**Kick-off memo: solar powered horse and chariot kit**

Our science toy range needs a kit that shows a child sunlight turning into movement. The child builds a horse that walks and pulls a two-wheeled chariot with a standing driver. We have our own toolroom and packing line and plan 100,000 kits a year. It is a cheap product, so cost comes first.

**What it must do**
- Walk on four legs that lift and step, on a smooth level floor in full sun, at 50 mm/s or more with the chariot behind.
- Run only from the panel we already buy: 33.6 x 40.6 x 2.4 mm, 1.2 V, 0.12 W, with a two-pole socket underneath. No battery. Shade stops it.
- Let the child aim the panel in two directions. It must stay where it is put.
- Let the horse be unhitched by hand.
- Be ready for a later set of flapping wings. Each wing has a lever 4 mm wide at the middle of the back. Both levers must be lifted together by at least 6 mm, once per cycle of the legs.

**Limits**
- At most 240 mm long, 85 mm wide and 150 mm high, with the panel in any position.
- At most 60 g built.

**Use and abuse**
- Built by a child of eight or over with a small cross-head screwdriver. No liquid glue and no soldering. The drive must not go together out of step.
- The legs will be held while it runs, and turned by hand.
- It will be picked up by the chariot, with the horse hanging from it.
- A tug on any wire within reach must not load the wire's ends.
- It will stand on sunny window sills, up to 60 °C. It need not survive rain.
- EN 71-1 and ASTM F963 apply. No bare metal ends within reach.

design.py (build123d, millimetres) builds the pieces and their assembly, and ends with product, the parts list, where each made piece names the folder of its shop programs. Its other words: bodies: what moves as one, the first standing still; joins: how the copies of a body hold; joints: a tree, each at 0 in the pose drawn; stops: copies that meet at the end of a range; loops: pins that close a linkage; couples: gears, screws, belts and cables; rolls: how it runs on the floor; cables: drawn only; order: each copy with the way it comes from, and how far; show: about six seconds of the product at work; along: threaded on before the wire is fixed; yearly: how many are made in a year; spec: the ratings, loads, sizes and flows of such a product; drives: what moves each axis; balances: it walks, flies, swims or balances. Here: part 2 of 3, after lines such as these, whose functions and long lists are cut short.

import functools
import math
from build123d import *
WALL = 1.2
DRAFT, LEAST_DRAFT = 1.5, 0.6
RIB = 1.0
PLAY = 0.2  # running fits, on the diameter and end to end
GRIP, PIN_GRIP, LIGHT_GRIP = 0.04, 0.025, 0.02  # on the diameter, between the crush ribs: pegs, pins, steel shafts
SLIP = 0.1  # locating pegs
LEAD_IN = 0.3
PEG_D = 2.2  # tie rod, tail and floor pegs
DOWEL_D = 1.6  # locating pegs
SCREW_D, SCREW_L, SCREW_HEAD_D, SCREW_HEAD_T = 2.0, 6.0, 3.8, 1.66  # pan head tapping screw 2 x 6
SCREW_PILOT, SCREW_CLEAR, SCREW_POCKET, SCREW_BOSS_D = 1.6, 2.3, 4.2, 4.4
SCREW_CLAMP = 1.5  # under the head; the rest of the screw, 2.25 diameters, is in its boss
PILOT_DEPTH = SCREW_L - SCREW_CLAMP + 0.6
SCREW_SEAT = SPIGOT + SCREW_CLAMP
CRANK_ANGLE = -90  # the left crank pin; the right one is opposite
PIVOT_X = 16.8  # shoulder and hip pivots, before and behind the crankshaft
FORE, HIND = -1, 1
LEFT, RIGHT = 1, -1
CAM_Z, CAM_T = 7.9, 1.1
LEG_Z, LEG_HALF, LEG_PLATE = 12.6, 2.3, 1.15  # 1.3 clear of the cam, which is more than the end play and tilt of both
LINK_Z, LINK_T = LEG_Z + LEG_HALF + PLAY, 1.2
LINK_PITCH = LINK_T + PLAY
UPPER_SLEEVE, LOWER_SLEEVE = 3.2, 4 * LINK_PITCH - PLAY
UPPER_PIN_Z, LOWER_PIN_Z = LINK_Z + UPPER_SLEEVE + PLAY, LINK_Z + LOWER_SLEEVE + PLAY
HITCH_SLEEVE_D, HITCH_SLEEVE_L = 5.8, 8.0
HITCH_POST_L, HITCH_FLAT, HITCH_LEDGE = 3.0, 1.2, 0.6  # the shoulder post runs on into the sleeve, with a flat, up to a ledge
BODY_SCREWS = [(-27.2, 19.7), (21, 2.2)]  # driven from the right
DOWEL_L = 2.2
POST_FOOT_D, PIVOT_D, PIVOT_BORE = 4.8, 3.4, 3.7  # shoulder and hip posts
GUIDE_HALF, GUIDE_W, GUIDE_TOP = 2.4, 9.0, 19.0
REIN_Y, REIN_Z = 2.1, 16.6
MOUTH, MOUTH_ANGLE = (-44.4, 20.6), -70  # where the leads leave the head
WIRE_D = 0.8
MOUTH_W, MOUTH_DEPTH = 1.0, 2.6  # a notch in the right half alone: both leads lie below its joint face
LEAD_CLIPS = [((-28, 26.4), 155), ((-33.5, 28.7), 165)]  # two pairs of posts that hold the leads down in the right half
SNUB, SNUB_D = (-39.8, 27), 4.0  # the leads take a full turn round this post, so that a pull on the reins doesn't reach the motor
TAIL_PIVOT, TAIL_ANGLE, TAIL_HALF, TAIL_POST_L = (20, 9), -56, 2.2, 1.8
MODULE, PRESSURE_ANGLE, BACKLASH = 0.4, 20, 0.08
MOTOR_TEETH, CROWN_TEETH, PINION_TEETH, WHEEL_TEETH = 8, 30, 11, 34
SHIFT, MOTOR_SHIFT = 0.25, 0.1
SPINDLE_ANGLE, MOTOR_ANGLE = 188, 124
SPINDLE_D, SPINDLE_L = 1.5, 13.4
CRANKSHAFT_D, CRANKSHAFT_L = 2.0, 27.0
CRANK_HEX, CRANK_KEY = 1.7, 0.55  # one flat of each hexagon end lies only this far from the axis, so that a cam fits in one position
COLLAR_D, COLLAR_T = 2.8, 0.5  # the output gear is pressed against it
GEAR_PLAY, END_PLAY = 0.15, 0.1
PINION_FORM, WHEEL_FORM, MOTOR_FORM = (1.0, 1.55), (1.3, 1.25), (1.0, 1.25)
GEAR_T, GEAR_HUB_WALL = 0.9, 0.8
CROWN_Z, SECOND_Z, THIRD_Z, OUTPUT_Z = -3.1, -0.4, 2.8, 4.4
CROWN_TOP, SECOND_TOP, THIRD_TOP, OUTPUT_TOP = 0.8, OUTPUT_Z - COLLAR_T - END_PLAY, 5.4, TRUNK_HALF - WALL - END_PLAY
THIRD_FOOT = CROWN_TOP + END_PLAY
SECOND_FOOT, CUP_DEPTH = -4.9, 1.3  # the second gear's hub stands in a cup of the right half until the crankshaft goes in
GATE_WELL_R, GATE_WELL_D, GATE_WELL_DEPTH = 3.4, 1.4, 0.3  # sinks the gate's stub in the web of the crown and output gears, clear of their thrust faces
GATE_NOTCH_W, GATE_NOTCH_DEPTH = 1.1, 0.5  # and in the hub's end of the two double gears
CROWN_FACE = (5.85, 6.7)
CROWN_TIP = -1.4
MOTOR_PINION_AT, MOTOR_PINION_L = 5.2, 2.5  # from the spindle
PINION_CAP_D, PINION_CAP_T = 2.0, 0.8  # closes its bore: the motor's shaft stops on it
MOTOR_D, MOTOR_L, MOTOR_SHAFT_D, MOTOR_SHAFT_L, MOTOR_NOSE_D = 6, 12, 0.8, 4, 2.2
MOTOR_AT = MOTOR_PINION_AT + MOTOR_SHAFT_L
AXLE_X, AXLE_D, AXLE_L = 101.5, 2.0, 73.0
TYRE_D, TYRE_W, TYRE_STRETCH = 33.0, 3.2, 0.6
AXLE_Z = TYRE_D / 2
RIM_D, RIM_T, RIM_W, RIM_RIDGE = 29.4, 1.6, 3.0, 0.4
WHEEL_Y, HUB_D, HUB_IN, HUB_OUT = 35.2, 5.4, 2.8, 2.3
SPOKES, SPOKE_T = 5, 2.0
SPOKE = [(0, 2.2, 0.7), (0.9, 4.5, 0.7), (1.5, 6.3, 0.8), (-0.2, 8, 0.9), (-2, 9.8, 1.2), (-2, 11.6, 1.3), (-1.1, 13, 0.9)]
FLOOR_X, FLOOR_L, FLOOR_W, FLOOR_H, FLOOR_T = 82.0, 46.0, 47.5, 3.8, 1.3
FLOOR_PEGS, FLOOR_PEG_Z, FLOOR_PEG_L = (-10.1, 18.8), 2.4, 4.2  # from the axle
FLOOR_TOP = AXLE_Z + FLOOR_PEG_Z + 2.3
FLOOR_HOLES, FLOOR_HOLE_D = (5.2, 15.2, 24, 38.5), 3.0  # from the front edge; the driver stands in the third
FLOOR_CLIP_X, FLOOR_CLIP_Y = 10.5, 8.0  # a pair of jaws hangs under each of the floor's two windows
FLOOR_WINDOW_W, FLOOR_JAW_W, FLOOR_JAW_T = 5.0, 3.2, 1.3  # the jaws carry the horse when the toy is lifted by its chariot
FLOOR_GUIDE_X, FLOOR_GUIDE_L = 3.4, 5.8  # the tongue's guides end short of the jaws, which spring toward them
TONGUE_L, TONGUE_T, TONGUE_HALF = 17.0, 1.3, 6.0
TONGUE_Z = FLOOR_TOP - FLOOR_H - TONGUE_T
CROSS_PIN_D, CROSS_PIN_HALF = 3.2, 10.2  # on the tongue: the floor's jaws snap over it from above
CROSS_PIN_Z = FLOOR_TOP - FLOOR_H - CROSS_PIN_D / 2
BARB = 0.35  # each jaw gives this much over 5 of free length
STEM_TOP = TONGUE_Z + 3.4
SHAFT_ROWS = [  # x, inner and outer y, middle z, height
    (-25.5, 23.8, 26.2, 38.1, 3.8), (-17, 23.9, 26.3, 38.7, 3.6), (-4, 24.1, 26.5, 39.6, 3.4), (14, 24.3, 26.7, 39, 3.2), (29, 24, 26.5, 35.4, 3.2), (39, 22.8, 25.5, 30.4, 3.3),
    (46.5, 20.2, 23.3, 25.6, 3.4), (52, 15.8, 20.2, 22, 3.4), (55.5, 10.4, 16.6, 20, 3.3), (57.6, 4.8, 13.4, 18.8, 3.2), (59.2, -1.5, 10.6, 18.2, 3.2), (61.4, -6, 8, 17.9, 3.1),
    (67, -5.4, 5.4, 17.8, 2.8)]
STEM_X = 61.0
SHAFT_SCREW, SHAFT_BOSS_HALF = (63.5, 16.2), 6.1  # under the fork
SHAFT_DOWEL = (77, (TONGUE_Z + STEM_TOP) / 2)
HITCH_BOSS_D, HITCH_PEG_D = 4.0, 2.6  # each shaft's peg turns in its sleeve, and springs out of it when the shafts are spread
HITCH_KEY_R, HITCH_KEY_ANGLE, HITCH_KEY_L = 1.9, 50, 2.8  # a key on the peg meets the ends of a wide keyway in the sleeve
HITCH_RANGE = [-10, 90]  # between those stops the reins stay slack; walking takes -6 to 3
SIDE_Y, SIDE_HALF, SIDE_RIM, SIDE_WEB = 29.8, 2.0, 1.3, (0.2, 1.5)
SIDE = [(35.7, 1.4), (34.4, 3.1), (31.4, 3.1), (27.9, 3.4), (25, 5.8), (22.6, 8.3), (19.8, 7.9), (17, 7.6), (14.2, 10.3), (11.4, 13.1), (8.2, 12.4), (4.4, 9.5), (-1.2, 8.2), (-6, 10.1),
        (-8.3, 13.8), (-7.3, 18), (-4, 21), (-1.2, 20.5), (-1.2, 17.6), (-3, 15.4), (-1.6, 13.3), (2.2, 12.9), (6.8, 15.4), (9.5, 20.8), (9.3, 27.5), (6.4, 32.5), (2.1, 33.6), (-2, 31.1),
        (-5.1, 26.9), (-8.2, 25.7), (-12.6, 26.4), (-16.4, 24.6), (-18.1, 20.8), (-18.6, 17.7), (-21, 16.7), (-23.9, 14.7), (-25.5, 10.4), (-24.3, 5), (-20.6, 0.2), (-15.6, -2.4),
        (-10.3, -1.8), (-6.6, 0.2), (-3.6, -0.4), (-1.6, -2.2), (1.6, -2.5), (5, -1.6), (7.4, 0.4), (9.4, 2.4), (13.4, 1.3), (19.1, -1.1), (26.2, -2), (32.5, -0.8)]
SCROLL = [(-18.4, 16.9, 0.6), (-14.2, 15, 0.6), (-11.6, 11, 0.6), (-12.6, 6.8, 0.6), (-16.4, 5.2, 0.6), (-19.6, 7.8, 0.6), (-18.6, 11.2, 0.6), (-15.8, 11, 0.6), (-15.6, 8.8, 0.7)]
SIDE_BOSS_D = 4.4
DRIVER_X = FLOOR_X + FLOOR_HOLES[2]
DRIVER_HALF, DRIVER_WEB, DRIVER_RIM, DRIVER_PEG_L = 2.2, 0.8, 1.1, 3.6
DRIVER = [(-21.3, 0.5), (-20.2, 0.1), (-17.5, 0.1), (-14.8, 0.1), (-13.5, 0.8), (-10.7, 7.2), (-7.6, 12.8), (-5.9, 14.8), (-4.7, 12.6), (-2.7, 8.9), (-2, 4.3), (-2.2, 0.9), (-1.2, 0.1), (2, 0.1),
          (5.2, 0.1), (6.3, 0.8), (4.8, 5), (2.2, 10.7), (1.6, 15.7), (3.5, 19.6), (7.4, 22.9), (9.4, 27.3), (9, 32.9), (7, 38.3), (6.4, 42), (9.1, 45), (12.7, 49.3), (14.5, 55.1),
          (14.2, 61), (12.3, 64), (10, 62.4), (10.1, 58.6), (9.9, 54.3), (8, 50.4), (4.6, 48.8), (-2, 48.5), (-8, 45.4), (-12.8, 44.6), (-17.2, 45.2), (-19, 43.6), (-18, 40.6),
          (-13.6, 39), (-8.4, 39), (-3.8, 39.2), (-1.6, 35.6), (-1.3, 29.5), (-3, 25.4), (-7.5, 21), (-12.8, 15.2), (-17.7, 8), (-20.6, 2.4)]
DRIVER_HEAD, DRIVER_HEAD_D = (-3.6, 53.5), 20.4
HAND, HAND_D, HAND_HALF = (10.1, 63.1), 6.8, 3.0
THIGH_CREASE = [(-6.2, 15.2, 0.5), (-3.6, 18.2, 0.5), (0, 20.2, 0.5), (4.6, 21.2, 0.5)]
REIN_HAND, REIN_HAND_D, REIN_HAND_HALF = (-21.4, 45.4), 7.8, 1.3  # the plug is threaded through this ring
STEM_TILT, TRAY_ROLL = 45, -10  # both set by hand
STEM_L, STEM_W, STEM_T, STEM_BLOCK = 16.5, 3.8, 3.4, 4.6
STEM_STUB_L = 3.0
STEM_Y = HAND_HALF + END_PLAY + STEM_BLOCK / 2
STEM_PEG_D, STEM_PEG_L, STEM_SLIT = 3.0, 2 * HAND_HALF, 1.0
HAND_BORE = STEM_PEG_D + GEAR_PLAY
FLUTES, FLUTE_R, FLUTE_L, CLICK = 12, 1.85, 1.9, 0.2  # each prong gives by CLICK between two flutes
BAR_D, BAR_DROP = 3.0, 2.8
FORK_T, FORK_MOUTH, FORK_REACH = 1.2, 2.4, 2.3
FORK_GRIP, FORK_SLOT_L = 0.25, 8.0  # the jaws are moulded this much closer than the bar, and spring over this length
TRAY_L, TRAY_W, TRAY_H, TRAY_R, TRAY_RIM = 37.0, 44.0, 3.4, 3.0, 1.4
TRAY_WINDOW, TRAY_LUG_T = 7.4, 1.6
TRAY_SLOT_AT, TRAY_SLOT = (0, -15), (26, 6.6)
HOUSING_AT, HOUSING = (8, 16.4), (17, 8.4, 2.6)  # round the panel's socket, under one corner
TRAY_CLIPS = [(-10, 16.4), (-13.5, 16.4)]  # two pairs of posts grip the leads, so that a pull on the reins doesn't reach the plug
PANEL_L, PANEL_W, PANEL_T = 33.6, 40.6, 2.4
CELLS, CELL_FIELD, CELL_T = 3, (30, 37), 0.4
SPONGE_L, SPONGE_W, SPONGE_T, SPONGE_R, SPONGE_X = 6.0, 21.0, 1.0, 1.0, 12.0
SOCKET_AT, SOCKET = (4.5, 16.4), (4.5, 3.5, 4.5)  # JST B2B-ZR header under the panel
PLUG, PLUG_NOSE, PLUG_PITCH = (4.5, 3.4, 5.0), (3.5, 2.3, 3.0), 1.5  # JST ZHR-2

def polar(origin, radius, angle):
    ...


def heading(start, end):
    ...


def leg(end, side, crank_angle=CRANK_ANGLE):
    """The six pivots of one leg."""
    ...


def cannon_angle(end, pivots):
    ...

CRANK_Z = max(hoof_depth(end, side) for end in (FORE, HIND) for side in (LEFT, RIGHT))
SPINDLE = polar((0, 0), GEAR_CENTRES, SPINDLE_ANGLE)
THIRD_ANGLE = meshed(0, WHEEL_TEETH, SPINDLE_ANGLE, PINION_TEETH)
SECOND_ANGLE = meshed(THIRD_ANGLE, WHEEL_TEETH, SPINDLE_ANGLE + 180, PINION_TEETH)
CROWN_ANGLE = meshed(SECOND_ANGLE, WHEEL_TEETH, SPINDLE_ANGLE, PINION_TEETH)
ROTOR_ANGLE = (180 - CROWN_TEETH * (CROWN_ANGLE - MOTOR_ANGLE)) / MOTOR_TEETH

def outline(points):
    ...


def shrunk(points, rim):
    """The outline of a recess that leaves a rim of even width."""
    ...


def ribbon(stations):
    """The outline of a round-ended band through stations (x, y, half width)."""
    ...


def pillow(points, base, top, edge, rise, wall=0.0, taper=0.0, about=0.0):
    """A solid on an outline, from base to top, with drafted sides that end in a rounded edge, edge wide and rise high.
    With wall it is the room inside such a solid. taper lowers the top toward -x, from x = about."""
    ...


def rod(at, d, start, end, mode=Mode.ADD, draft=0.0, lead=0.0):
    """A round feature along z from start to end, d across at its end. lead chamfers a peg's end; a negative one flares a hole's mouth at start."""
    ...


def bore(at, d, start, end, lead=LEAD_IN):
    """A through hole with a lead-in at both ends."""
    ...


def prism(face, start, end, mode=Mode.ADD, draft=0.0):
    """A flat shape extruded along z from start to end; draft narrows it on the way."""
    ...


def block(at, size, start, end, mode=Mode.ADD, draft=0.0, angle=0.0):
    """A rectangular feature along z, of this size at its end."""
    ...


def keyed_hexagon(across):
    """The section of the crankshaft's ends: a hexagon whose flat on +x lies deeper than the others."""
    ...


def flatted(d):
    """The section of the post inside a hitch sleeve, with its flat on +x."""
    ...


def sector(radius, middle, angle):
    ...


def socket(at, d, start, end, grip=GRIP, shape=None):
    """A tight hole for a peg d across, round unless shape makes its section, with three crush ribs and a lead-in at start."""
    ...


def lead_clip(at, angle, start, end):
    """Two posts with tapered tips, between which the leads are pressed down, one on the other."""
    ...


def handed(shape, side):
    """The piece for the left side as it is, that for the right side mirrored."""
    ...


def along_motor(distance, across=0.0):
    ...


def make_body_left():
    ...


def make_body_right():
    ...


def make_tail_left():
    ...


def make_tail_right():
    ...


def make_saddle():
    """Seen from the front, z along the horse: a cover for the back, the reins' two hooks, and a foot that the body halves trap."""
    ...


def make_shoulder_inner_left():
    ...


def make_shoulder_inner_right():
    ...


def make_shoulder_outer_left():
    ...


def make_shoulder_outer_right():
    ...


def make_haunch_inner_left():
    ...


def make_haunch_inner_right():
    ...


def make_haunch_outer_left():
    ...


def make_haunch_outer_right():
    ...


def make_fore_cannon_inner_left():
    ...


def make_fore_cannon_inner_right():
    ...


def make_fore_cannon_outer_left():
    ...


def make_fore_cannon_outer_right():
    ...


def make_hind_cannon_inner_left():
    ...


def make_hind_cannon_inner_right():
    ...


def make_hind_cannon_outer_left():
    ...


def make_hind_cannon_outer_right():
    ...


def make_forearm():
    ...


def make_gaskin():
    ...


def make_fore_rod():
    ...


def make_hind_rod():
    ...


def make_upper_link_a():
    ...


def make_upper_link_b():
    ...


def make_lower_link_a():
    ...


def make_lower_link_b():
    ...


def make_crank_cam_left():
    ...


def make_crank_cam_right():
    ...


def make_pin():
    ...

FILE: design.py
def make_hitch_sleeve():
    """Pressed on the shoulder post, whose flat clocks it; the shaft's peg turns in its outer end, and the keyway on -x limits the swing."""
    with BuildPart() as sleeve:
        rod((0, 0), HITCH_SLEEVE_D, 0, HITCH_SLEEVE_L, draft=LEAST_DRAFT, lead=PLAY)
        socket((0, 0), PIVOT_D, 0, HITCH_POST_L, shape=flatted)
        rod((0, 0), 2 * RIB, HITCH_POST_L, HITCH_POST_L + HITCH_LEDGE, Mode.SUBTRACT)
        rod((0, 0), HITCH_PEG_D + PLAY, HITCH_SLEEVE_L, HITCH_POST_L + HITCH_LEDGE, Mode.SUBTRACT, lead=-LEAD_IN)
        keyway = sector(HITCH_KEY_R + SLIP, 180, HITCH_KEY_ANGLE + HITCH_RANGE[1] - HITCH_RANGE[0])
        prism(keyway, HITCH_SLEEVE_L, HITCH_SLEEVE_L - HITCH_KEY_L, Mode.SUBTRACT)
    return sleeve.part


# ---- Drive

def flank_angle(teeth, shift, radius):
    """Half the angle that an involute tooth spans at this radius, in degrees."""
    pitch, pressure = MODULE * teeth / 2, math.radians(PRESSURE_ANGLE)
    here = math.acos(min(pitch * math.cos(pressure) / radius, 1))
    thickness = MODULE * (math.pi / 2 + 2 * shift * math.tan(pressure)) - BACKLASH / 2
    return math.degrees(thickness / (2 * pitch) + math.tan(pressure) - pressure - math.tan(here) + here)


def gear(teeth, shift, form):
    """The face of a spur gear with a tooth on +x."""
    pitch = MODULE * teeth / 2
    root, tip = pitch + MODULE * (shift - form[1]), pitch + MODULE * (shift + form[0])
    base = max(pitch * math.cos(math.radians(PRESSURE_ANGLE)), root)
    edges = []
    for k in range(teeth):
        middle, step = 360 * k / teeth, 360 / teeth
        up, down = ([polar((0, 0), r, middle + hand * flank_angle(teeth, shift, r)) for r in (root, base, (base + tip) / 2, tip)] for hand in (-1, 1))
        edges += [Edge.make_three_point_arc(*up[1:]), Edge.make_line(up[3], down[3]), Edge.make_three_point_arc(*down[:0:-1]),
                  Edge.make_line(down[0], polar((0, 0), root, middle + step - flank_angle(teeth, shift, root)))]
        if base > root:
            edges += [Edge.make_line(*up[:2]), Edge.make_line(*down[1::-1])]
    return Face(Wire(edges))


def crown_tooth():
    """A face gear's tooth on +x: at each radius, the rack that the motor's pinion rolls on."""
    sections = []
    for radius in CROWN_FACE:
        rolling = radius * MOTOR_TEETH / CROWN_TEETH
        slope = math.tan(math.acos(MODULE * MOTOR_TEETH / 2 * math.cos(math.radians(PRESSURE_ANGLE)) / rolling))
        half = math.pi * radius / CROWN_TEETH - rolling * math.radians(flank_angle(MOTOR_TEETH, MOTOR_SHIFT, rolling)) - BACKLASH / 2
        root, tip = ((min(half - (z + rolling) * slope, 0.85 * math.pi * radius / CROWN_TEETH), z) for z in (CROWN_Z + GEAR_T, CROWN_TIP))
        sections.append(Wire.make_polygon([(radius, hand * w, z) for hand, (w, z) in ((-1, root), (1, root), (1, tip), (-1, tip))]))
    return Solid.make_loft(sections, ruled=True)


def gate_well(face):
    """The dimple for the gate in a wheel's underside."""
    with BuildPart() as well:
        rod((GATE_WELL_R, 0), GATE_WELL_D, face, face + GATE_WELL_DEPTH, draft=30)
    return well.part


def make_motor_pinion():
    with BuildPart() as pinion:
        prism(gear(MOTOR_TEETH, MOTOR_SHIFT, MOTOR_FORM), 0, MOTOR_PINION_L)
        rod((0, 0), PINION_CAP_D, MOTOR_PINION_L, MOTOR_PINION_L + PINION_CAP_T, draft=DRAFT)
        socket((0, 0), MOTOR_SHAFT_D, 0, MOTOR_PINION_L, LIGHT_GRIP)
    return pinion.part


def make_crown_gear():
    with BuildPart() as crown:
        rod((0, 0), 2 * CROWN_FACE[1] + 0.2, CROWN_Z, CROWN_Z + GEAR_T)
        with PolarLocations(0, CROWN_TEETH):
            add(crown_tooth())
        prism(gear(PINION_TEETH, SHIFT, PINION_FORM), CROWN_Z + GEAR_T, CROWN_TOP)
        rod((0, 0), SPINDLE_D + GEAR_PLAY, CROWN_Z, CROWN_TOP, Mode.SUBTRACT, lead=-LEAD_IN)
        add(gate_well(CROWN_Z), mode=Mode.SUBTRACT)
    return crown.part


def double_gear(shaft_d, hub_end, wheel_z, top):
    with BuildPart() as wheel:
        prism(gear(WHEEL_TEETH, -SHIFT, WHEEL_FORM), wheel_z, wheel_z + GEAR_T)
        prism(gear(PINION_TEETH, SHIFT, PINION_FORM), wheel_z + GEAR_T, top)
        rod((0, 0), shaft_d + 2 * GEAR_HUB_WALL, wheel_z, hub_end, draft=LEAST_DRAFT)
        bore((0, 0), shaft_d + GEAR_PLAY, hub_end, top)
        block((shaft_d, 0), (2 * shaft_d, GATE_NOTCH_W), hub_end, hub_end + GATE_NOTCH_DEPTH, Mode.SUBTRACT, draft=10)
    return wheel.part


def make_second_gear():
    return double_gear(CRANKSHAFT_D, SECOND_FOOT, SECOND_Z, SECOND_TOP)


def make_third_gear():
    return double_gear(SPINDLE_D, THIRD_FOOT, THIRD_Z, THIRD_TOP)


def make_output_gear():
    with BuildPart() as wheel:
        prism(gear(WHEEL_TEETH, -SHIFT, WHEEL_FORM), OUTPUT_Z, OUTPUT_Z + GEAR_T)
        rod((0, 0), CRANKSHAFT_D + 2 * RIB, OUTPUT_Z + GEAR_T, OUTPUT_TOP, draft=LEAST_DRAFT)
        rod((0, 0), CRANKSHAFT_D - LIGHT_GRIP, OUTPUT_Z, OUTPUT_TOP, Mode.SUBTRACT, lead=-PLAY)
        add(gate_well(OUTPUT_Z), mode=Mode.SUBTRACT)
    return wheel.part


def steel_shaft(d, length):
    with BuildPart() as shaft:
        Cylinder(d / 2, length)
        chamfer(shaft.edges().filter_by(GeomType.CIRCLE), LEAD_IN)
    return shaft.part


def make_crankshaft():
    """Knurled under the output gear, next to the collar. The deep flats of both ends face the same way, which sets the crank pins half a turn apart."""
    with BuildPart() as shaft:
        add(steel_shaft(CRANKSHAFT_D, CRANKSHAFT_L))
        rod((0, 0), COLLAR_D, OUTPUT_Z - COLLAR_T, OUTPUT_Z)
        for side in (LEFT, RIGHT):
            prism(Face(Wire.make_circle(CRANKSHAFT_D)) - keyed_hexagon(CRANK_HEX), side * CAM_Z, side * CRANKSHAFT_L, Mode.SUBTRACT)
    return shaft.part


def make_spindle():
    return steel_shaft(SPINDLE_D, SPINDLE_L)


def make_axle():
    """Knurled under both wheels."""
    return steel_shaft(AXLE_D, AXLE_L)


def make_motor_can():
    with BuildPart() as can:
        Cylinder(MOTOR_D / 2, MOTOR_L, align=(Align.CENTER, Align.CENTER, Align.MAX))
        fillet(can.edges().group_by(Axis.Z)[-1], 0.4)
        rod((0, 0), MOTOR_NOSE_D, 0, 0.5)
        rod((0, 0), MOTOR_D - 1, -MOTOR_L, 0.4 - MOTOR_L, Mode.SUBTRACT)  # the brush cap, where the leads leave
        rod((0, 0), MOTOR_SHAFT_D + 0.06, 0.5, 2 - MOTOR_L, Mode.SUBTRACT)
    return can.part


def make_motor_rotor():
    with BuildPart() as rotor:
        rod((0, 0), MOTOR_SHAFT_D, 3 - MOTOR_L, MOTOR_SHAFT_L, lead=0.1)
    return rotor.part


def make_screw():
    with BuildPart() as screw:
        with BuildSketch(Plane.XZ):
            Polygon((0, -SCREW_L), (0.2, -SCREW_L), (SCREW_D / 2, 1.6 - SCREW_L), (SCREW_D / 2, 0), (SCREW_HEAD_D / 2, 0), (SCREW_HEAD_D / 2, 0.96), (1.3, SCREW_HEAD_T), (0, SCREW_HEAD_T), align=None)
        revolve(axis=Axis.Z)
        for angle in (0, 90):
            block((0, 0), (1.2, 0.4), SCREW_HEAD_T, 0.7, Mode.SUBTRACT, 10, angle)
    return screw.part


# ---- Chariot

def shaft_sections(count=24):
    """SHAFT_ROWS at even steps along the shaft."""
    places = [Vector(x, (a + b) / 2, z) for x, a, b, z, _ in SHAFT_ROWS]
    knots = [0]
    for a, b in zip(places, places[1:]):
        knots.append(knots[-1] + (b - a).length ** 0.7)
    path = Edge.make_spline(places, parameters=knots)
    sizes = Edge.make_spline([Vector(k, row[2] - row[1], row[4]) for k, row in zip(knots, SHAFT_ROWS)], parameters=knots)
    steps = [knots[-1] * k / count for k in range(count + 1)]
    return [(Vector(path.geom_adaptor().Value(s)), Vector(sizes.geom_adaptor().Value(s))) for s in steps]


def shaft_half(side):
    """One shaft with its half of the stem and tongue; x and y are the product's x and z, z = 0 is the joint face."""
    def oval(centre, size):
        poles = ((1, 0), (1, 0.8), (1, 1.04), (0, 1.04), (-1, 1.04), (-1, 0.8), (-1, 0))
        return Wire([Edge.make_bezier(*((centre.X, centre.Z + hand * up * size.Z / 2, centre.Y + hand * out * size.Y / 2) for out, up in poles)) for hand in (1, -1)])

    sleeve_end, hitch, tongue_top = LINK_Z + HITCH_SLEEVE_L + PLAY, (-PIVOT_X, CRANK_Z), TONGUE_Z + TONGUE_T
    tip, cross_pin = FLOOR_X + TONGUE_L, (FLOOR_X + FLOOR_CLIP_X, CROSS_PIN_Z)
    with BuildPart() as shaft:
        add(Solid.make_loft([oval(*row) for row in shaft_sections()]))
        split(bisect_by=Plane.XY, keep=Keep.TOP)
        with BuildSketch(mode=Mode.PRIVATE) as stem:
            Polygon((STEM_X, TONGUE_Z), (tip - 1, TONGUE_Z), (tip, TONGUE_Z + PLAY), (tip, tongue_top - PLAY), (tip - 1, tongue_top), (FLOOR_X - 0.1, tongue_top),
                    (FLOOR_X - 0.1, STEM_TOP), (STEM_X, STEM_TOP), align=None)
        extrude(stem.sketch, TONGUE_HALF, dir=(0, 0, 1), taper=LEAST_DRAFT)
        rod(cross_pin, CROSS_PIN_D + SLIP, 0, TONGUE_HALF, draft=LEAST_DRAFT)
        rod(cross_pin, CROSS_PIN_D, TONGUE_HALF, CROSS_PIN_HALF, lead=LEAD_IN)
        rod(SHAFT_SCREW, SCREW_POCKET + 2 * RIB if side == RIGHT else SCREW_BOSS_D, 0, SHAFT_BOSS_HALF, draft=LEAST_DRAFT)
        rod(hitch, HITCH_BOSS_D, sum(SHAFT_ROWS[1][1:3]) / 2 + 0.1, sleeve_end, draft=1)
        rod(hitch, HITCH_PEG_D, sleeve_end, LINK_Z + HITCH_POST_L + HITCH_LEDGE + PLAY, lead=LEAD_IN)
        prism(Pos(*hitch) * sector(HITCH_KEY_R, 180 - sum(HITCH_RANGE) / 2, HITCH_KEY_ANGLE), sleeve_end, sleeve_end - HITCH_KEY_L)
        if side == RIGHT:
            rod(SHAFT_SCREW, SCREW_POCKET, 2 * TONGUE_HALF, SCREW_CLAMP, Mode.SUBTRACT, draft=LEAST_DRAFT)
            rod(SHAFT_SCREW, SCREW_CLEAR, SCREW_CLAMP, 0, Mode.SUBTRACT)
            rod(SHAFT_DOWEL, DOWEL_D, 0, -DOWEL_L, lead=LEAD_IN)
        else:
            rod(SHAFT_SCREW, SCREW_PILOT, 0, PILOT_DEPTH, Mode.SUBTRACT, LEAST_DRAFT, -LEAD_IN)
            rod(SHAFT_DOWEL, DOWEL_D + SLIP, 0, DOWEL_L + 0.4, Mode.SUBTRACT, lead=-LEAD_IN)
    return handed(shaft.part, side)


def make_shaft_left():
    return shaft_half(LEFT)


def make_shaft_right():
    return shaft_half(RIGHT)


JAW_R = (CROSS_PIN_D + SLIP / 2) / 2
JAW_CREST = -math.sqrt(JAW_R ** 2 - (CROSS_PIN_D / 2 - BARB) ** 2)  # under the cross pin's axis


def jaw_windows():
    """The two windows through which the mould forms the barbs of the floor's jaws."""
    with BuildPart() as windows:
        for hand in (1, -1):
            block((FLOOR_CLIP_X, hand * FLOOR_CLIP_Y), (2 * JAW_R, FLOOR_WINDOW_W), FLOOR_H, CROSS_PIN_Z + JAW_CREST - AXLE_Z - FLOOR_PEG_Z, draft=LEAST_DRAFT)
    return windows.part


def floor_jaws():
    """One pair of jaws, about the cross pin's axis, which lies along y."""
    root, barb, tip = FLOOR_TOP - FLOOR_T - CROSS_PIN_Z, CROSS_PIN_D / 2 - BARB, JAW_CREST - 0.8
    with BuildPart() as jaws:
        with BuildSketch(Plane.XZ):
            for hand in (1, -1):
                Polygon(*[(hand * x, z) for x, z in ((JAW_R + 0.06, root), (JAW_R, 0), (barb, 0), (barb, JAW_CREST), (JAW_R + 0.1, tip), (JAW_R + FLOOR_JAW_T, tip),
                                                     (JAW_R + FLOOR_JAW_T + 0.1, root))][::hand], align=None)
            Circle(JAW_R, mode=Mode.SUBTRACT)
        extrude(amount=FLOOR_JAW_W / 2, both=True)
    return jaws.part


def make_floor():
    """z up, from the middle of the front edge at the height of the side pegs."""
    top = FLOOR_TOP - AXLE_Z - FLOOR_PEG_Z
    under, bottom, middle = top - FLOOR_T, top - FLOOR_H, (FLOOR_L / 2, 0)
    lip = bottom - TONGUE_T
    with BuildPart() as floor:
        with BuildSketch(mode=Mode.PRIVATE) as plate:
            with Locations(middle):
                RectangleRounded(FLOOR_L, FLOOR_W, 1)
        for end in (top, bottom):
            prism(plate.sketch, 0, end, draft=1)
        fillet(floor.edges().group_by(Axis.Z)[-1], 0.5)
        block(middle, (FLOOR_L - 2 * FLOOR_T, FLOOR_W - 2 * FLOOR_T), bottom - 1, under, Mode.SUBTRACT, draft=1)
        for x in FLOOR_HOLES:
            rod((x, 0), FLOOR_HOLE_D + 2 * RIB, under, bottom, draft=1)
            socket((x, 0), FLOOR_HOLE_D, top, bottom)
        add(jaw_windows(), mode=Mode.SUBTRACT)
        # guides for the shafts' tongue, and jaws for its cross pin
        for hand in (1, -1):
            guide = (FLOOR_GUIDE_X, hand * (TONGUE_HALF + RIB / 2 + SLIP))
            block(guide, (FLOOR_GUIDE_L, RIB), under, lip + 0.5, draft=LEAST_DRAFT)
            block(guide, (FLOOR_GUIDE_L - RIB / 2, RIB / 2), lip + 0.5, lip, draft=26)
            with Locations((FLOOR_CLIP_X, hand * FLOOR_CLIP_Y, CROSS_PIN_Z - AXLE_Z - FLOOR_PEG_Z)):
                add(floor_jaws())
            for x in FLOOR_PEGS:
                peg = Plane((AXLE_X - FLOOR_X + x, hand * (FLOOR_W / 2 - 0.5), 0), z_dir=(0, hand, 0))
                add(Solid.make_cylinder(PEG_D / 2, FLOOR_PEG_L + 0.5 - LEAD_IN, peg))
                add(Solid.make_cone(PEG_D / 2, PEG_D / 2 - PLAY, LEAD_IN, peg.offset(FLOOR_PEG_L + 0.5 - LEAD_IN)))
        with Locations((AXLE_X - FLOOR_X, 0, -FLOOR_PEG_Z)):
            Cylinder(AXLE_D / 2 + 0.4, FLOOR_W + 2, rotation=(90, 0, 0), mode=Mode.SUBTRACT)
    return floor.part


@functools.cache
def scroll_side():
    inner = FLOOR_W / 2 - SIDE_Y
    with BuildPart() as side:
        for way in (-1, 1):
            add(pillow(SIDE, 0, way * SIDE_HALF, 0.4, 0.6))
        recess = outline(shrunk(SIDE, SIDE_RIM)) - outline(ribbon(SCROLL))
        prism(recess, -SIDE_HALF - 1, SIDE_WEB[0], Mode.SUBTRACT)
        prism(recess, SIDE_HALF + 1, SIDE_WEB[1], Mode.SUBTRACT)
        for x in FLOOR_PEGS:
            rod((x, FLOOR_PEG_Z), SIDE_BOSS_D, SIDE_WEB[0], inner, draft=1)
            socket((x, FLOOR_PEG_Z), PEG_D, inner, SIDE_WEB[0])
        rod((0, 0), SIDE_BOSS_D - 0.2, SIDE_WEB[0], -SIDE_HALF - 0.5, draft=1)
        rod((0, 0), SIDE_BOSS_D - 0.2, SIDE_WEB[0], WHEEL_Y - HUB_IN - PLAY - SIDE_Y, draft=1)
        rod((0, 0), AXLE_D + PLAY, -SIDE_HALF - 0.5, SIDE_HALF + 1, Mode.SUBTRACT, lead=-LEAD_IN)
    return side.part


def make_side_left():
    return handed(scroll_side(), LEFT)


def make_side_right():
    return handed(scroll_side(), RIGHT)


def make_wheel():
    outer, inner = RIM_D / 2, RIM_D / 2 - RIM_T
    with BuildPart() as wheel:
        with BuildSketch(Plane.XZ) as rim:
            half = [(inner + 0.1, RIM_W / 2), (outer, RIM_W / 2), (outer, 0.7), (outer + RIM_RIDGE, 0.3)]
            Polygon((inner, 0), *half, *((r, -z) for r, z in reversed(half)), align=None)
        revolve(axis=Axis.Z)
        with BuildSketch():
            with PolarLocations(0, SPOKES):
                add(outline(ribbon(SPOKE)))
        extrude(amount=SPOKE_T / 2, both=True)
        rod((0, 0), HUB_D, 0, HUB_OUT, draft=1, lead=0.5)
        rod((0, 0), HUB_D - 0.6, 0, -HUB_IN, draft=4)
        rod((0, 0), AXLE_D - LIGHT_GRIP, -HUB_IN, AXLE_L / 2 - WHEEL_Y, Mode.SUBTRACT, lead=-LEAD_IN)
    return wheel.part


def make_tyre():
    seat = (RIM_D - TYRE_STRETCH) / 2
    with BuildPart() as tyre:
        with BuildSketch(Plane.XZ) as section:
            half = [(seat + RIM_RIDGE, 0.35), (seat, 0.75), (seat, TYRE_W / 2), (TYRE_D / 2, TYRE_W / 2)]
            Polygon(*half, *((r, -z) for r, z in reversed(half)), align=None)
            fillet(section.vertices().group_by(Axis.X)[-1], 0.8)
        revolve(axis=Axis.Z)
    return tyre.part


def make_driver():
    with BuildPart() as half:
        add(pillow(DRIVER, 0, DRIVER_HALF, 0.4, 0.6))
        with BuildSketch(mode=Mode.PRIVATE) as recess:
            add(outline(shrunk(DRIVER, DRIVER_RIM)))
            with Locations(REIN_HAND):
                Circle(REIN_HAND_D / 2 + 1.2, mode=Mode.SUBTRACT)
        prism(recess.sketch, DRIVER_HALF + 1, DRIVER_WEB, Mode.SUBTRACT)
        rod(DRIVER_HEAD, DRIVER_HEAD_D, 0, DRIVER_HALF + 0.1, draft=DRAFT, lead=0.4)
        rod(DRIVER_HEAD, DRIVER_HEAD_D - 2 * WALL - 0.8, DRIVER_HALF + 0.1, DRIVER_WEB, Mode.SUBTRACT, draft=15)
        add(pillow(ribbon(THIGH_CREASE), 0, DRIVER_HALF - 0.3, 0.3, 0.6))
        rod(HAND, HAND_D, 0, HAND_HALF, draft=DRAFT, lead=0.4)
        rod(REIN_HAND, REIN_HAND_D, 0, REIN_HAND_HALF, draft=DRAFT, lead=LEAD_IN)
        rod(REIN_HAND, REIN_HAND_D - 2 * RIB, DRIVER_HALF + 1, 0, Mode.SUBTRACT, draft=DRAFT)
    with BuildPart() as driver:
        add(half.part)
        mirror(about=Plane.XY)
        rod(HAND, HAND_BORE, -HAND_HALF, HAND_HALF, Mode.SUBTRACT, lead=-2 * LEAD_IN)
        with BuildSketch(Plane.XY.offset(HAND_HALF)):
            with Locations(HAND):
                with PolarLocations(0, FLUTES, STEM_TILT):
                    Polygon((FLUTE_R, 0), (FLUTE_R - 0.35, 0.35), (FLUTE_R - 0.35, -0.35), align=None)
        extrude(amount=-FLUTE_L, mode=Mode.SUBTRACT)
        peg = Plane((0, 0.7, 0), z_dir=(0, -1, 0))
        add(Solid.make_cylinder(FLOOR_HOLE_D / 2, DRIVER_PEG_L + 0.7 - LEAD_IN, peg))
        add(Solid.make_cone(FLOOR_HOLE_D / 2, FLOOR_HOLE_D / 2 - PLAY, LEAD_IN, peg.offset(DRIVER_PEG_L + 0.7 - LEAD_IN)))
    return driver.part


# ---- Solar module

def make_stem():
    """y along the stem, x along the peg for the driver's hand, z along the fork's axis."""
    with BuildPart() as stem:
        with BuildSketch():
            Rectangle(STEM_W, STEM_L, align=(Align.CENTER, Align.MIN))
            with Locations((0, STEM_L)):
                Circle(BAR_D / 2 + FORK_T)
                Rectangle(FORK_MOUTH + 2 * FORK_T + 0.4, FORK_REACH, align=(Align.CENTER, Align.MIN))
                Circle((BAR_D - FORK_GRIP) / 2, mode=Mode.SUBTRACT)
                Polygon((-FORK_MOUTH / 2, 0), (FORK_MOUTH / 2, 0), (FORK_MOUTH / 2, 1.2), (FORK_MOUTH / 2 + 0.4, FORK_REACH), (-FORK_MOUTH / 2 - 0.4, FORK_REACH), (-FORK_MOUTH / 2, 1.2), align=None, mode=Mode.SUBTRACT)
            with Locations((0, STEM_L + FORK_REACH)):
                Rectangle(2 * STEM_W, 1, align=(Align.CENTER, Align.MIN), mode=Mode.SUBTRACT)
            with Locations((0, STEM_L - FORK_SLOT_L / 2)):
                SlotOverall(FORK_SLOT_L, STEM_SLIT, 90, mode=Mode.SUBTRACT)  # lets the fork spring
        extrude(amount=STEM_T / 2, both=True)
        with BuildSketch():
            RectangleRounded(STEM_BLOCK, STEM_BLOCK, 0.6)
        extrude(amount=STEM_BLOCK / 2, both=True)
        block((0, 0), (STEM_BLOCK - 2 * WALL, STEM_BLOCK - 2 * WALL), -STEM_BLOCK / 2, STEM_BLOCK / 2 - WALL, Mode.SUBTRACT, draft=1)
        peg = Plane((-STEM_BLOCK / 2, 0, 0), z_dir=(-1, 0, 0))
        add(Solid.make_cylinder(STEM_PEG_D / 2, STEM_PEG_L - LEAD_IN, peg))
        add(Solid.make_cone(STEM_PEG_D / 2, STEM_PEG_D / 2 - PLAY, LEAD_IN, peg.offset(STEM_PEG_L - LEAD_IN)))
        with BuildPart(mode=Mode.PRIVATE) as teeth:
            with BuildSketch(peg.offset(STEM_PEG_L - FLUTE_L + 2 * END_PLAY)):
                Rectangle(FLUTE_R * math.sqrt(2), FLUTE_R * math.sqrt(2), 45)
                Circle(HAND_BORE / 2 + CLICK, mode=Mode.INTERSECT)
            extrude(amount=FLUTE_L - 2 * END_PLAY)
            add(Solid.make_cone(STEM_PEG_D / 2 - PLAY + FLUTE_L / 2, STEM_PEG_D / 2 - PLAY, FLUTE_L, peg.offset(STEM_PEG_L - FLUTE_L)), mode=Mode.INTERSECT)
            Box(2 * STEM_L, STEM_BLOCK, STEM_SLIT, mode=Mode.INTERSECT)
        add(teeth.part)
        with BuildSketch():
            with Locations((-STEM_BLOCK / 2 - STEM_PEG_L, 0)):
                SlotOverall(2 * (STEM_PEG_L + STEM_BLOCK / 2), STEM_SLIT)  # splits the peg into two prongs
        extrude(amount=STEM_BLOCK, both=True, mode=Mode.SUBTRACT)
        add(Solid.make_cylinder(PEG_D / 2, STEM_STUB_L, Plane((0, -STEM_BLOCK / 2, 0), z_dir=(0, -1, 0))))
    return stem.part

def make_tray():
    """z toward the sun, from the axis of the hinge bar, which lies along x."""
    gap = STEM_T + PLAY
    with BuildPart() as tray:
        with BuildSketch(Plane.XY.offset(BAR_DROP + TRAY_H)):
            RectangleRounded(TRAY_L, TRAY_W, TRAY_R)
        extrude(amount=-TRAY_H, taper=DRAFT)
        fillet(tray.edges().group_by(Axis.Z)[0], 0.8)
        with BuildSketch(Plane.XY.offset(BAR_DROP + TRAY_H)):
            RectangleRounded(TRAY_L - 2 * TRAY_RIM, TRAY_W - 2 * TRAY_RIM, TRAY_R - TRAY_RIM)
        extrude(amount=WALL - TRAY_H, taper=DRAFT, mode=Mode.SUBTRACT)
        for hand in (1, -1):
            with BuildSketch(Plane.YZ.offset(hand * gap / 2)):
                Circle(BAR_D / 2 + 0.8)
                Polygon((-BAR_D / 2 - 0.75, -0.4), (BAR_D / 2 + 0.75, -0.4), (BAR_D / 2 + 1.6, BAR_DROP), (-BAR_D / 2 - 1.6, BAR_DROP), align=None)
            extrude(amount=hand * TRAY_LUG_T, dir=(1, 0, 0))
        block((0, 0), (gap, TRAY_WINDOW), BAR_DROP + WALL, BAR_DROP, Mode.SUBTRACT)
        Cylinder(BAR_D / 2, gap, rotation=(0, 90, 0))
        with BuildSketch(Plane.XY.offset(BAR_DROP)):
            with Locations(TRAY_SLOT_AT):
                SlotOverall(*TRAY_SLOT)
        extrude(amount=WALL, mode=Mode.SUBTRACT)
        bottom = BAR_DROP - HOUSING[2]
        block(HOUSING_AT, HOUSING[:2], BAR_DROP + WALL, bottom, draft=DRAFT)
        block(HOUSING_AT, [size - 2 * WALL for size in HOUSING[:2]], BAR_DROP + WALL, bottom + WALL, Mode.SUBTRACT, draft=DRAFT)
        block(SOCKET_AT, [size + RIB for size in SOCKET[:2]], bottom + WALL, bottom, Mode.SUBTRACT, draft=DRAFT)
        for at in TRAY_CLIPS:
            lead_clip(at, 0, BAR_DROP, bottom)
    return tray.part


def make_sponge():
    with BuildPart() as sponge:
        with BuildSketch():
            RectangleRounded(SPONGE_L, SPONGE_W, SPONGE_R)
        extrude(amount=SPONGE_T)
    return sponge.part


def make_solar_panel():
    with BuildPart() as panel:
        with BuildSketch():
            RectangleRounded(PANEL_L, PANEL_W, 1.6)
        extrude(amount=PANEL_T)
        fillet(panel.edges().group_by(Axis.Z)[-1], 1.3)
        block((0, 0), CELL_FIELD, PANEL_T, PANEL_T - CELL_T, Mode.SUBTRACT)
        block(SOCKET_AT, SOCKET[:2], 0, -SOCKET[2])
        block(SOCKET_AT, (PLUG_NOSE[0] - SLIP / 2, PLUG_NOSE[1] - SLIP / 2), -SOCKET[2], PLUG_NOSE[2] - SOCKET[2], Mode.SUBTRACT)
        block((SOCKET_AT[0], SOCKET_AT[1] + SOCKET[1] / 2), (1.2, SOCKET[1] / 2), -SOCKET[2], PLUG_NOSE[2] - SOCKET[2], Mode.SUBTRACT)  # keyway
    return panel.part


def make_solar_cells():
    with BuildPart() as cells:
        block((0, 0), CELL_FIELD, PANEL_T, PANEL_T - CELL_T)
        for k in range(1, CELLS):
            block((0, CELL_FIELD[1] * (k / CELLS - 0.5)), (PANEL_L, 0.3), PANEL_T, PANEL_T - 0.1, Mode.SUBTRACT)
    return cells.part


def make_plug():
    with BuildPart() as plug:
        block((0, 0), PLUG_NOSE[:2], 0, -PLUG_NOSE[2])
        block((0, 0), PLUG[:2], -PLUG_NOSE[2], -PLUG[2])
        block((0, PLUG_NOSE[1] / 2), (1, 1), 0, -PLUG_NOSE[2])  # key
        for hand in (1, -1):
            rod((hand * PLUG_PITCH / 2, 0), WIRE_D + PLAY, -PLUG[2], 1 - PLUG[2], Mode.SUBTRACT)
    return plug.part


# ---- Places

UPRIGHT = Rot(90, 0, 0)
FLANK = Pos(0, 0, CRANK_Z) * UPRIGHT
SIDES = (LEFT, RIGHT)
LEGS = {(end, side): leg(end, side) for side in SIDES for end in (FORE, HIND)}


def flank(at, z=0.0, angle=0.0, side=LEFT):
    """A place on the horse; on the right, a piece that both sides share is turned over."""
    return FLANK * Pos(at[0], at[1], side * z) * Rot(0, 0, angle) * Rot(90 * (1 - side), 0, 0)


def rocker_place(end, side):
    p = LEGS[end, side]
    return flank(p["pivot"], side * LEG_Z, heading(p["pivot"], p["top"]) - 90)


def cannon_place(end, side):
    p = LEGS[end, side]
    return flank(p["knee"], side * LEG_Z, cannon_angle(end, p))


def lever_place(end, side, upper, lower):
    p = LEGS[end, side]
    return flank(p[upper], side * LEG_Z, heading(p[upper], p[lower]) + 90)


def link_place(end, side, eye, layer):
    p = LEGS[end, side]
    return flank(p["crank"], LINK_Z + layer * LINK_PITCH + LINK_T / 2, heading(p["crank"], p[eye]), side)


def pin_places(side):
    fore, hind = LEGS[FORE, side], LEGS[HIND, side]
    seats = [(fore["top"], UPPER_PIN_Z), (hind["top"], UPPER_PIN_Z), (fore["knee"], LOWER_PIN_Z), (hind["knee"], LOWER_PIN_Z), (fore["crank"], LOWER_PIN_Z), (hind["pivot"], LINK_Z)]
    return [flank(at, z, 0, side) for at, z in seats]


MOTOR_PLACE = FLANK * Plane(along_motor(MOTOR_AT), x_dir=(0, 0, -1), z_dir=polar((0, 0), -1, MOTOR_ANGLE)).location
AXLE_PLACE = Pos(AXLE_X, 0, AXLE_Z) * UPRIGHT
WHEEL_PLACES = [AXLE_PLACE * Pos(0, 0, side * WHEEL_Y) * Rot(90 * (1 - side), 0, 0) for side in SIDES]
DRIVER_PLACE = Pos(DRIVER_X, 0, FLOOR_TOP - 0.1) * UPRIGHT
WRIST = Pos((DRIVER_PLACE * Pos(*HAND)).position) * Pos(0, STEM_Y, 0) * Rot(0, -STEM_TILT, 0)
TRAY_PLACE = WRIST * Pos(0, 0, STEM_L) * Rot(TRAY_ROLL, 0, 0)
PANEL_PLACE = TRAY_PLACE * Pos(0, 0, BAR_DROP + WALL + SPONGE_T)
PLUG_PLACE = PANEL_PLACE * Pos(*SOCKET_AT, PLUG_NOSE[2] - SOCKET[2])

if __name__ == "__main__":
    forearm, gaskin, fore_rod, hind_rod = make_forearm(), make_gaskin(), make_fore_rod(), make_hind_rod()
    upper_a, upper_b, lower_a, lower_b = make_upper_link_a(), make_upper_link_b(), make_lower_link_a(), make_lower_link_b()
    pin, sleeve, screw, wheel, tyre, sponge = make_pin(), make_hitch_sleeve(), make_screw(), make_wheel(), make_tyre(), make_sponge()
    assembly = Compound(children=[
        FLANK * make_body_right(),  # Body right-1
        FLANK * make_body_left(),  # Body left-1
        *[flank(at, SCREW_SEAT, 0, RIGHT) * screw for at in BODY_SCREWS],  # Screw
        Pos(0, 0, CRANK_Z) * Rot(90, 90, 0) * make_saddle(),  # Saddle-1
        flank(TAIL_PIVOT, 0, TAIL_ANGLE) * make_tail_left(),  # Tail left-1
        flank(TAIL_PIVOT, 0, TAIL_ANGLE) * make_tail_right(),  # Tail right-1
        MOTOR_PLACE * make_motor_can(),  # Motor can-1
        MOTOR_PLACE * make_motor_rotor(),  # Motor rotor-1
        MOTOR_PLACE * Pos(0, 0, MOTOR_SHAFT_L - MOTOR_PINION_L) * Rot(0, 0, ROTOR_ANGLE) * make_motor_pinion(),  # Motor pinion-1
        flank(SPINDLE) * make_spindle(),  # Spindle-1
        flank(SPINDLE, 0, CROWN_ANGLE) * make_crown_gear(),  # Crown gear-1
        flank((0, 0), 0, SECOND_ANGLE) * make_second_gear(),  # Second gear-1
        flank(SPINDLE, 0, THIRD_ANGLE) * make_third_gear(),  # Third gear-1
        FLANK * make_output_gear(),  # Output gear-1
        flank((0, 0), 0, CRANK_ANGLE) * make_crankshaft(),  # Crankshaft-1
        flank((0, 0), CAM_Z, CRANK_ANGLE) * make_crank_cam_left(),  # Crank cam left-1
        flank((0, 0), -CAM_Z, CRANK_ANGLE) * make_crank_cam_right(),  # Crank cam right-1
        rocker_place(FORE, LEFT) * make_shoulder_inner_left(),  # Shoulder inner left-1
        rocker_place(FORE, LEFT) * make_shoulder_outer_left(),  # Shoulder outer left-1
        rocker_place(FORE, RIGHT) * make_shoulder_inner_right(),  # Shoulder inner right-1
        rocker_place(FORE, RIGHT) * make_shoulder_outer_right(),  # Shoulder outer right-1
        rocker_place(HIND, LEFT) * make_haunch_inner_left(),  # Haunch inner left-1
        rocker_place(HIND, LEFT) * make_haunch_outer_left(),  # Haunch outer left-1
        rocker_place(HIND, RIGHT) * make_haunch_inner_right(),  # Haunch inner right-1
        rocker_place(HIND, RIGHT) * make_haunch_outer_right(),  # Haunch outer right-1
        cannon_place(FORE, LEFT) * make_fore_cannon_inner_left(),  # Fore cannon inner left-1
        cannon_place(FORE, LEFT) * make_fore_cannon_outer_left(),  # Fore cannon outer left-1
        cannon_place(FORE, RIGHT) * make_fore_cannon_inner_right(),  # Fore cannon inner right-1
        cannon_place(FORE, RIGHT) * make_fore_cannon_outer_right(),  # Fore cannon outer right-1
        cannon_place(HIND, LEFT) * make_hind_cannon_inner_left(),  # Hind cannon inner left-1
        cannon_place(HIND, LEFT) * make_hind_cannon_outer_left(),  # Hind cannon outer left-1
        cannon_place(HIND, RIGHT) * make_hind_cannon_inner_right(),  # Hind cannon inner right-1
        cannon_place(HIND, RIGHT) * make_hind_cannon_outer_right(),  # Hind cannon outer right-1
        *[lever_place(FORE, side, "pivot", "knee") * forearm for side in SIDES],  # Forearm
        *[lever_place(HIND, side, "pivot", "knee") * gaskin for side in SIDES],  # Gaskin
        *[lever_place(FORE, side, "rod top", "rod foot") * fore_rod for side in SIDES],  # Fore rod
        *[lever_place(HIND, side, "rod top", "rod foot") * hind_rod for side in SIDES],  # Hind rod
        *[link_place(FORE * side, side, "top", 0) * upper_a for side in SIDES],  # Upper link A
        *[link_place(HIND * side, side, "top", 1) * upper_b for side in SIDES],  # Upper link B
        *[link_place(HIND * side, side, "knee", 2) * lower_b for side in SIDES],  # Lower link B
        *[link_place(FORE * side, side, "knee", 3) * lower_a for side in SIDES],  # Lower link A
        *[place * pin for side in SIDES for place in pin_places(side)],  # Pin
        *[flank((-PIVOT_X, 0), LINK_Z, 0, side) * sleeve for side in SIDES],  # Hitch sleeve
        UPRIGHT * make_shaft_left(),  # Shaft left-1
        UPRIGHT * make_shaft_right(),  # Shaft right-1
        UPRIGHT * Pos(*SHAFT_SCREW, -SCREW_CLAMP) * Rot(180, 0, 0) * screw,  # Screw-3
        Pos(FLOOR_X, 0, AXLE_Z + FLOOR_PEG_Z) * make_floor(),  # Floor-1
        AXLE_PLACE * Pos(0, 0, SIDE_Y) * make_side_left(),  # Side left-1
        AXLE_PLACE * Pos(0, 0, -SIDE_Y) * make_side_right(),  # Side right-1
        AXLE_PLACE * make_axle(),  # Axle-1
        *[place * wheel for place in WHEEL_PLACES],  # Wheel
        *[place * tyre for place in WHEEL_PLACES],  # Tyre
        DRIVER_PLACE * make_driver(),  # Driver-1
        WRIST * Rot(90, 90, 0) * make_stem(),  # Stem-1
        TRAY_PLACE * make_tray(),  # Tray-1
        *[TRAY_PLACE * Pos(x, 0, BAR_DROP + WALL) * sponge for x in (-SPONGE_X, SPONGE_X)],  # Sponge
        PANEL_PLACE * make_solar_panel(),  # Solar panel-1
        PANEL_PLACE * make_solar_cells(),  # Solar cells-1
        PLUG_PLACE * make_plug(),  # Plug-1
    ])


# ---- The product

def spot(place, *at):
    """A point of a placed piece, in the product's frame."""
    return [round(v, 3) for v in (place * Pos(*at)).position]


def way(place, *direction):
    return [round(v, 5) for v in (place * Pos(*direction)).position - place.position]


def made(names, material, finish):
    return {name: {"folder": name.lower().replace(" ", "_"), "material": material, "finish": finish} for name in names}


def hinge(name, on, moves, at, axis=(0, -1, 0), **more):
    return {"name": name, "type": "hinge", "on": on, "moves": moves, "at": at, "axis": list(axis), **more}


def put(copies, direction, travel):
    return {"put": copies if isinstance(copies, list) else [copies], "from": list(direction), "travel": travel}


WHITE, BLUE = "#e9ebe4 plastic", "#1b94d0 plastic"
HAND_NAME = {LEFT: "left", RIGHT: "right"}
ROCKER_NAME, CANNON_NAME = {FORE: "Shoulder", HIND: "Haunch"}, {FORE: "Fore cannon", HIND: "Hind cannon"}
MOTOR = "coreless motor 6 x 12, shaft 0.8, 1.2 V 40 mA, 12000 rpm"
SOLAR_PANEL = "solar panel 1.2 V 100 mA, 33.6 x 40.6, epoxy, with JST B2B-ZR socket"
NEAR, FAR, UP = (0, -1, 0), (0, 1, 0), (0, 0, 1)

bodies, joins, joints, loops, leg_steps = {}, [], [], [], []
for side in SIDES:
    number, first_pin, outward = (3 - side) // 2, 3 * (1 - side), (0, -side, 0)
    hand, links = HAND_NAME[side], {}
    for end in (FORE, HIND):
        p, name, rear = LEGS[end, side], f"{hand} {'fore' if end == FORE else 'hind'}", int(end == HIND)
        shells, shin = ([f"{kind[end]} {half} {hand}-1" for half in ("inner", "outer")] for kind in (ROCKER_NAME, CANNON_NAME))
        thigh, tie = f"{'Gaskin' if rear else 'Forearm'}-{number}", f"{'Hind' if rear else 'Fore'} rod-{number}"
        upper, lower = (f"{kind} link {'A' if end * side == FORE else 'B'}-{number}" for kind in ("Upper", "Lower"))
        top_pin, knee_pin = f"Pin-{first_pin + 1 + rear}", f"Pin-{first_pin + 3 + rear}"
        bodies |= {f"{name} rocker": [*shells, top_pin], f"{name} thigh": [thigh], f"{name} rod": [tie], f"{name} cannon": [*shin, knee_pin],
                   f"{name} upper link": [upper], f"{name} lower link": [lower]}
        joins += [[*shells, "press"], [*shin, "press"], [top_pin, shells[0], "press"], [knee_pin, shin[0], "press"]]
        at = {key: spot(FLANK, *place, side * LEG_Z) for key, place in p.items()}
        on_links = {key: spot(FLANK, *place, side * (LINK_Z + UPPER_SLEEVE / 2)) for key, place in p.items()}
        layers = {upper: 0 if end * side == FORE else 1, lower: 3 if end * side == FORE else 2}
        on_crank = {copy: spot(FLANK, *p["crank"], side * (LINK_Z + layer * LINK_PITCH + LINK_T / 2)) for copy, layer in layers.items()}
        joints += [hinge(f"{name} rocker", "horse", f"{name} rocker", at["pivot"]),
                   hinge(f"{name} thigh", "horse", f"{name} thigh", at["pivot"]),
                   hinge(f"{name} knee", f"{name} thigh", f"{name} cannon", at["knee"]),
                   hinge(f"{name} rod", f"{name} rocker", f"{name} rod", at["rod top"]),
                   hinge(f"{name} upper link", "crank", f"{name} upper link", on_crank[upper]),
                   hinge(f"{name} lower link", "crank", f"{name} lower link", on_crank[lower])]
        loops += [{"between": [f"{name} upper link", f"{name} rocker"], "at": on_links["top"], "axis": list(NEAR)},
                  {"between": [f"{name} lower link", f"{name} cannon"], "at": on_links["knee"], "axis": list(NEAR)},
                  {"between": [f"{name} rod", f"{name} cannon"], "at": at["rod foot"], "axis": list(NEAR)}]
        leg_steps += [put(shells[0], outward, 12),
                      {"group": f"{name} leg", "steps": [{"put": [shin[0]]}, put(thigh, outward, 12), put(tie, outward, 8), put(shin[1], outward, 12)]},
                      put(f"@{name} leg", outward, 16), put(shells[1], outward, 12)]
        links |= layers
    cam, sleeve = f"Crank cam {hand}-1", f"Hitch sleeve-{number}"
    joins += [[cam, "Crankshaft-1", "press"], [f"Pin-{first_pin + 5}", cam, "press"], [f"Pin-{first_pin + 6}", f"Body {hand}-1", "press"], [sleeve, f"Body {hand}-1", "press"],
              [f"Side {hand}-1", "Floor-1", "press"], [f"Wheel-{number}", "Axle-1", "press"], [f"Tyre-{number}", f"Wheel-{number}", "press"],
              [f"Sponge-{number}", "Tray-1", "glue"], [f"Sponge-{number}", "Solar panel-1", "glue"], [f"Shaft {hand}-1", "Floor-1", "snap"]]
    leg_steps += [put(sleeve, outward, 12), put(f"Pin-{first_pin + 6}", outward, 12), *(put(copy, outward, 12) for copy in sorted(links, key=links.get)),
                  put([f"Pin-{first_pin + k}" for k in range(1, 6)], outward, 8)]


def lead(side):
    """One motor lead: up the neck through its clips, once round the post in the head, out under the muzzle, back as a rein through the saddle's hook
    and the driver's hand, and through the tray's clips to the plug."""
    pair, down = side * (WIRE_D / 2 + 0.05), polar((0, 0), 1, MOUTH_ANGLE)
    up_neck, ring = polar((0, 0), 1, MOTOR_ANGLE), (REIN_HAND[0] + side * 0.5, REIN_HAND[1] + side * 0.5)
    deep, shallow = pair - 3.2, pair + WIRE_D + PLAY - MOUTH_DEPTH
    turn = [((*polar(SNUB, (SNUB_D + WIRE_D) / 2 + 0.1, 90 + 60 * k), deep + 0.3 * min(k, 6)), (*polar((0, 0), 1, 180 + 60 * k), 0.12 * (0 < k < 6))) for k in range(8)]
    in_horse = [((*along_motor(MOTOR_AT + MOTOR_L - 0.4), side * 0.9), (*up_neck, 0)), ((-23.6, 22.4, pair - 1.2), (-0.55, 0.8, -0.25)),
                *(((*at, pair - 2.6), (*polar((0, 0), 1, angle), 0)) for at, angle in LEAD_CLIPS), *turn,
                *(((*polar(MOUTH, reach, MOUTH_ANGLE), shallow), (*down, 0)) for reach in (-1.5, 1.5)),
                ((-38.6, 15.6, side * 3 - 0.6), (1, -0.05, side * 0.55)), ((-23, 17, side * 8.6), (1, 0.08, 0)), ((-12, 17.8, side * 6.2), (1, -0.05, -side * 0.5)),
                ((-GUIDE_HALF - 1, REIN_Z, side * REIN_Y), (1, 0, 0)), ((GUIDE_HALF + 1, REIN_Z, side * REIN_Y), (1, 0, 0)), ((22, 22.5, pair), (1, 0.3, 0))]
    sag = {LEFT: [((-40, 50.5, 0.6), (1, 0.5, 0)), ((-31.5, 63, -1), (1, 0.2, -0.1))], RIGHT: [((-44, 54, -0.6), (1, 0.8, 0)), ((-34, 62, -2), (1, 0, -0.1))]}[side]
    at_driver = [((-56, 46.5, pair), (1, 0.2, 0)), *sag, ((ring[0] - 2.4, ring[1] + 5, -4.6), (0.5, -1, 0)), ((*ring, 0), (0.15, -0.2, 1)),
                 ((-10, 38 + side * 0.6, 8), (1, -0.5, 0.2)), ((3, 32.5 + side * 0.7, 9), (1, 0, -0.1)), ((12.5 - side * 0.6, 36, 3), (0.3, 0.5, -1)), ((7, 43 + pair, -10), (-0.8, 0.6, -0.7))]
    in_clips, pole = BAR_DROP - 1.1 + pair, side * PLUG_PITCH / 2
    return {"d": WIRE_D, "finish": "#4a3634 plastic" if side == LEFT else "black plastic", "through": [
        *(["horse", spot(FLANK, *at), way(FLANK, *to)] for at, to in in_horse),
        *(["chariot", spot(DRIVER_PLACE, *at), way(DRIVER_PLACE, *to)] for at, to in at_driver),
        ["tray", spot(TRAY_PLACE, TRAY_CLIPS[1][0] - 5.5 - pair, TRAY_CLIPS[1][1], -4), way(TRAY_PLACE, 0, 0, 1)],
        *(["tray", spot(TRAY_PLACE, *at, in_clips), way(TRAY_PLACE, 1, 0, 0)] for at in TRAY_CLIPS[::-1]),
        ["tray", spot(PLUG_PLACE, -8 + pair, 0, -PLUG[2] - 1), way(PLUG_PLACE, 0.6, 0, -1)],
        ["tray", spot(PLUG_PLACE, -3.6, 0, -PLUG[2] - 4 + pole), way(PLUG_PLACE, 1, 0, 0)],
        ["tray", spot(PLUG_PLACE, -pole, 0, -PLUG[2] - 0.4), way(PLUG_PLACE, 0, 0, 1)],
        ["tray", spot(PLUG_PLACE, -pole, 0, 1 - PLUG[2]), way(PLUG_PLACE, 0, 0, 1)]]}


STRIDE = 48  # mm for one turn of the crank, which takes 0.8 N mm on average and 1.8 at most
product = {
    "name": "Solar Stallion horse and chariot",
    "yearly": 100000,
    "pieces": {
        **made(["Body left", "Body right", "Tail left", "Tail right", "Crank cam left", "Crank cam right", "Forearm", "Gaskin", "Fore rod", "Hind rod", "Pin", "Hitch sleeve", "Driver",
                *(f"{kind} {half} {hand}" for kind in (*ROCKER_NAME.values(), *CANNON_NAME.values()) for half in ("inner", "outer") for hand in HAND_NAME.values())], "ABS", WHITE),
        **made(["Upper link A", "Upper link B", "Lower link A", "Lower link B", "Saddle", "Shaft left", "Shaft right", "Floor", "Side left", "Side right", "Wheel", "Stem", "Tray"], "ABS", BLUE),
        **made(["Crown gear", "Third gear"], "acetal (POM)", "white plastic"),
        **made(["Motor pinion", "Second gear", "Output gear"], "PA6", "white plastic"),
        **made(["Crankshaft", "Spindle", "Axle"], "cold-heading steel C10C", "nickel"),
        **made(["Tyre"], "rubber NR", "black rubber"),
        **made(["Sponge"], "foam", "black foam"),
        "Screw": {"bought": "TAPPING 2x6"},
        "Motor can": {"bought": MOTOR, "material": "steel, nickel plated", "finish": "nickel", "grams": 1.33},
        "Motor rotor": {"bought": MOTOR, "material": "stainless steel", "finish": "steel", "grams": 0.07},
        "Solar panel": {"bought": SOLAR_PANEL, "material": "fibreglass and epoxy", "finish": "black plastic", "grams": 4.8},
        "Solar cells": {"bought": SOLAR_PANEL, "material": "silicon", "finish": "#55585a plastic", "grams": 0.7},
        "Plug": {"bought": "JST ZHR-2 keyed plug, 1.5 mm pitch, 1 A, crimped on the motor's leads", "material": "PA6", "finish": "black plastic", "grams": 0.1},
    },
    "bodies": {
        "horse": ["Body right-1", "Body left-1", "Screw-1", "Screw-2", "Saddle-1", "Motor can-1", "Spindle-1", "Pin-6", "Pin-12", "Hitch sleeve-1", "Hitch sleeve-2"],
        "crank": ["Crankshaft-1", "Output gear-1", "Crank cam left-1", "Crank cam right-1", "Pin-5", "Pin-11"],
        "third gear": ["Third gear-1"], "second gear": ["Second gear-1"], "crown gear": ["Crown gear-1"], "rotor": ["Motor rotor-1", "Motor pinion-1"],
        **bodies,
        "tail": ["Tail left-1", "Tail right-1"],
        "chariot": ["Shaft left-1", "Shaft right-1", "Screw-3", "Floor-1", "Side left-1", "Side right-1", "Driver-1"],
        "wheels": ["Axle-1", "Wheel-1", "Wheel-2", "Tyre-1", "Tyre-2"],
        "stem": ["Stem-1"],
        "tray": ["Tray-1", "Sponge-1", "Sponge-2", "Solar panel-1", "Solar cells-1", "Plug-1"],
    },
    "joins": [
        *joins,
        ["Spindle-1", "Body right-1", "press"], ["Motor can-1", "Body right-1", "snap"], ["Tail left-1", "Tail right-1", "press"],
        ["Motor pinion-1", "Motor rotor-1", "press"], ["Output gear-1", "Crankshaft-1", "press"], ["Driver-1", "Floor-1", "press"],
        ["Plug-1", "Solar panel-1", "press"],
        ["Solar cells-1", "Solar panel-1", "glue"],  # potted in the panel's resin by its maker
    ],
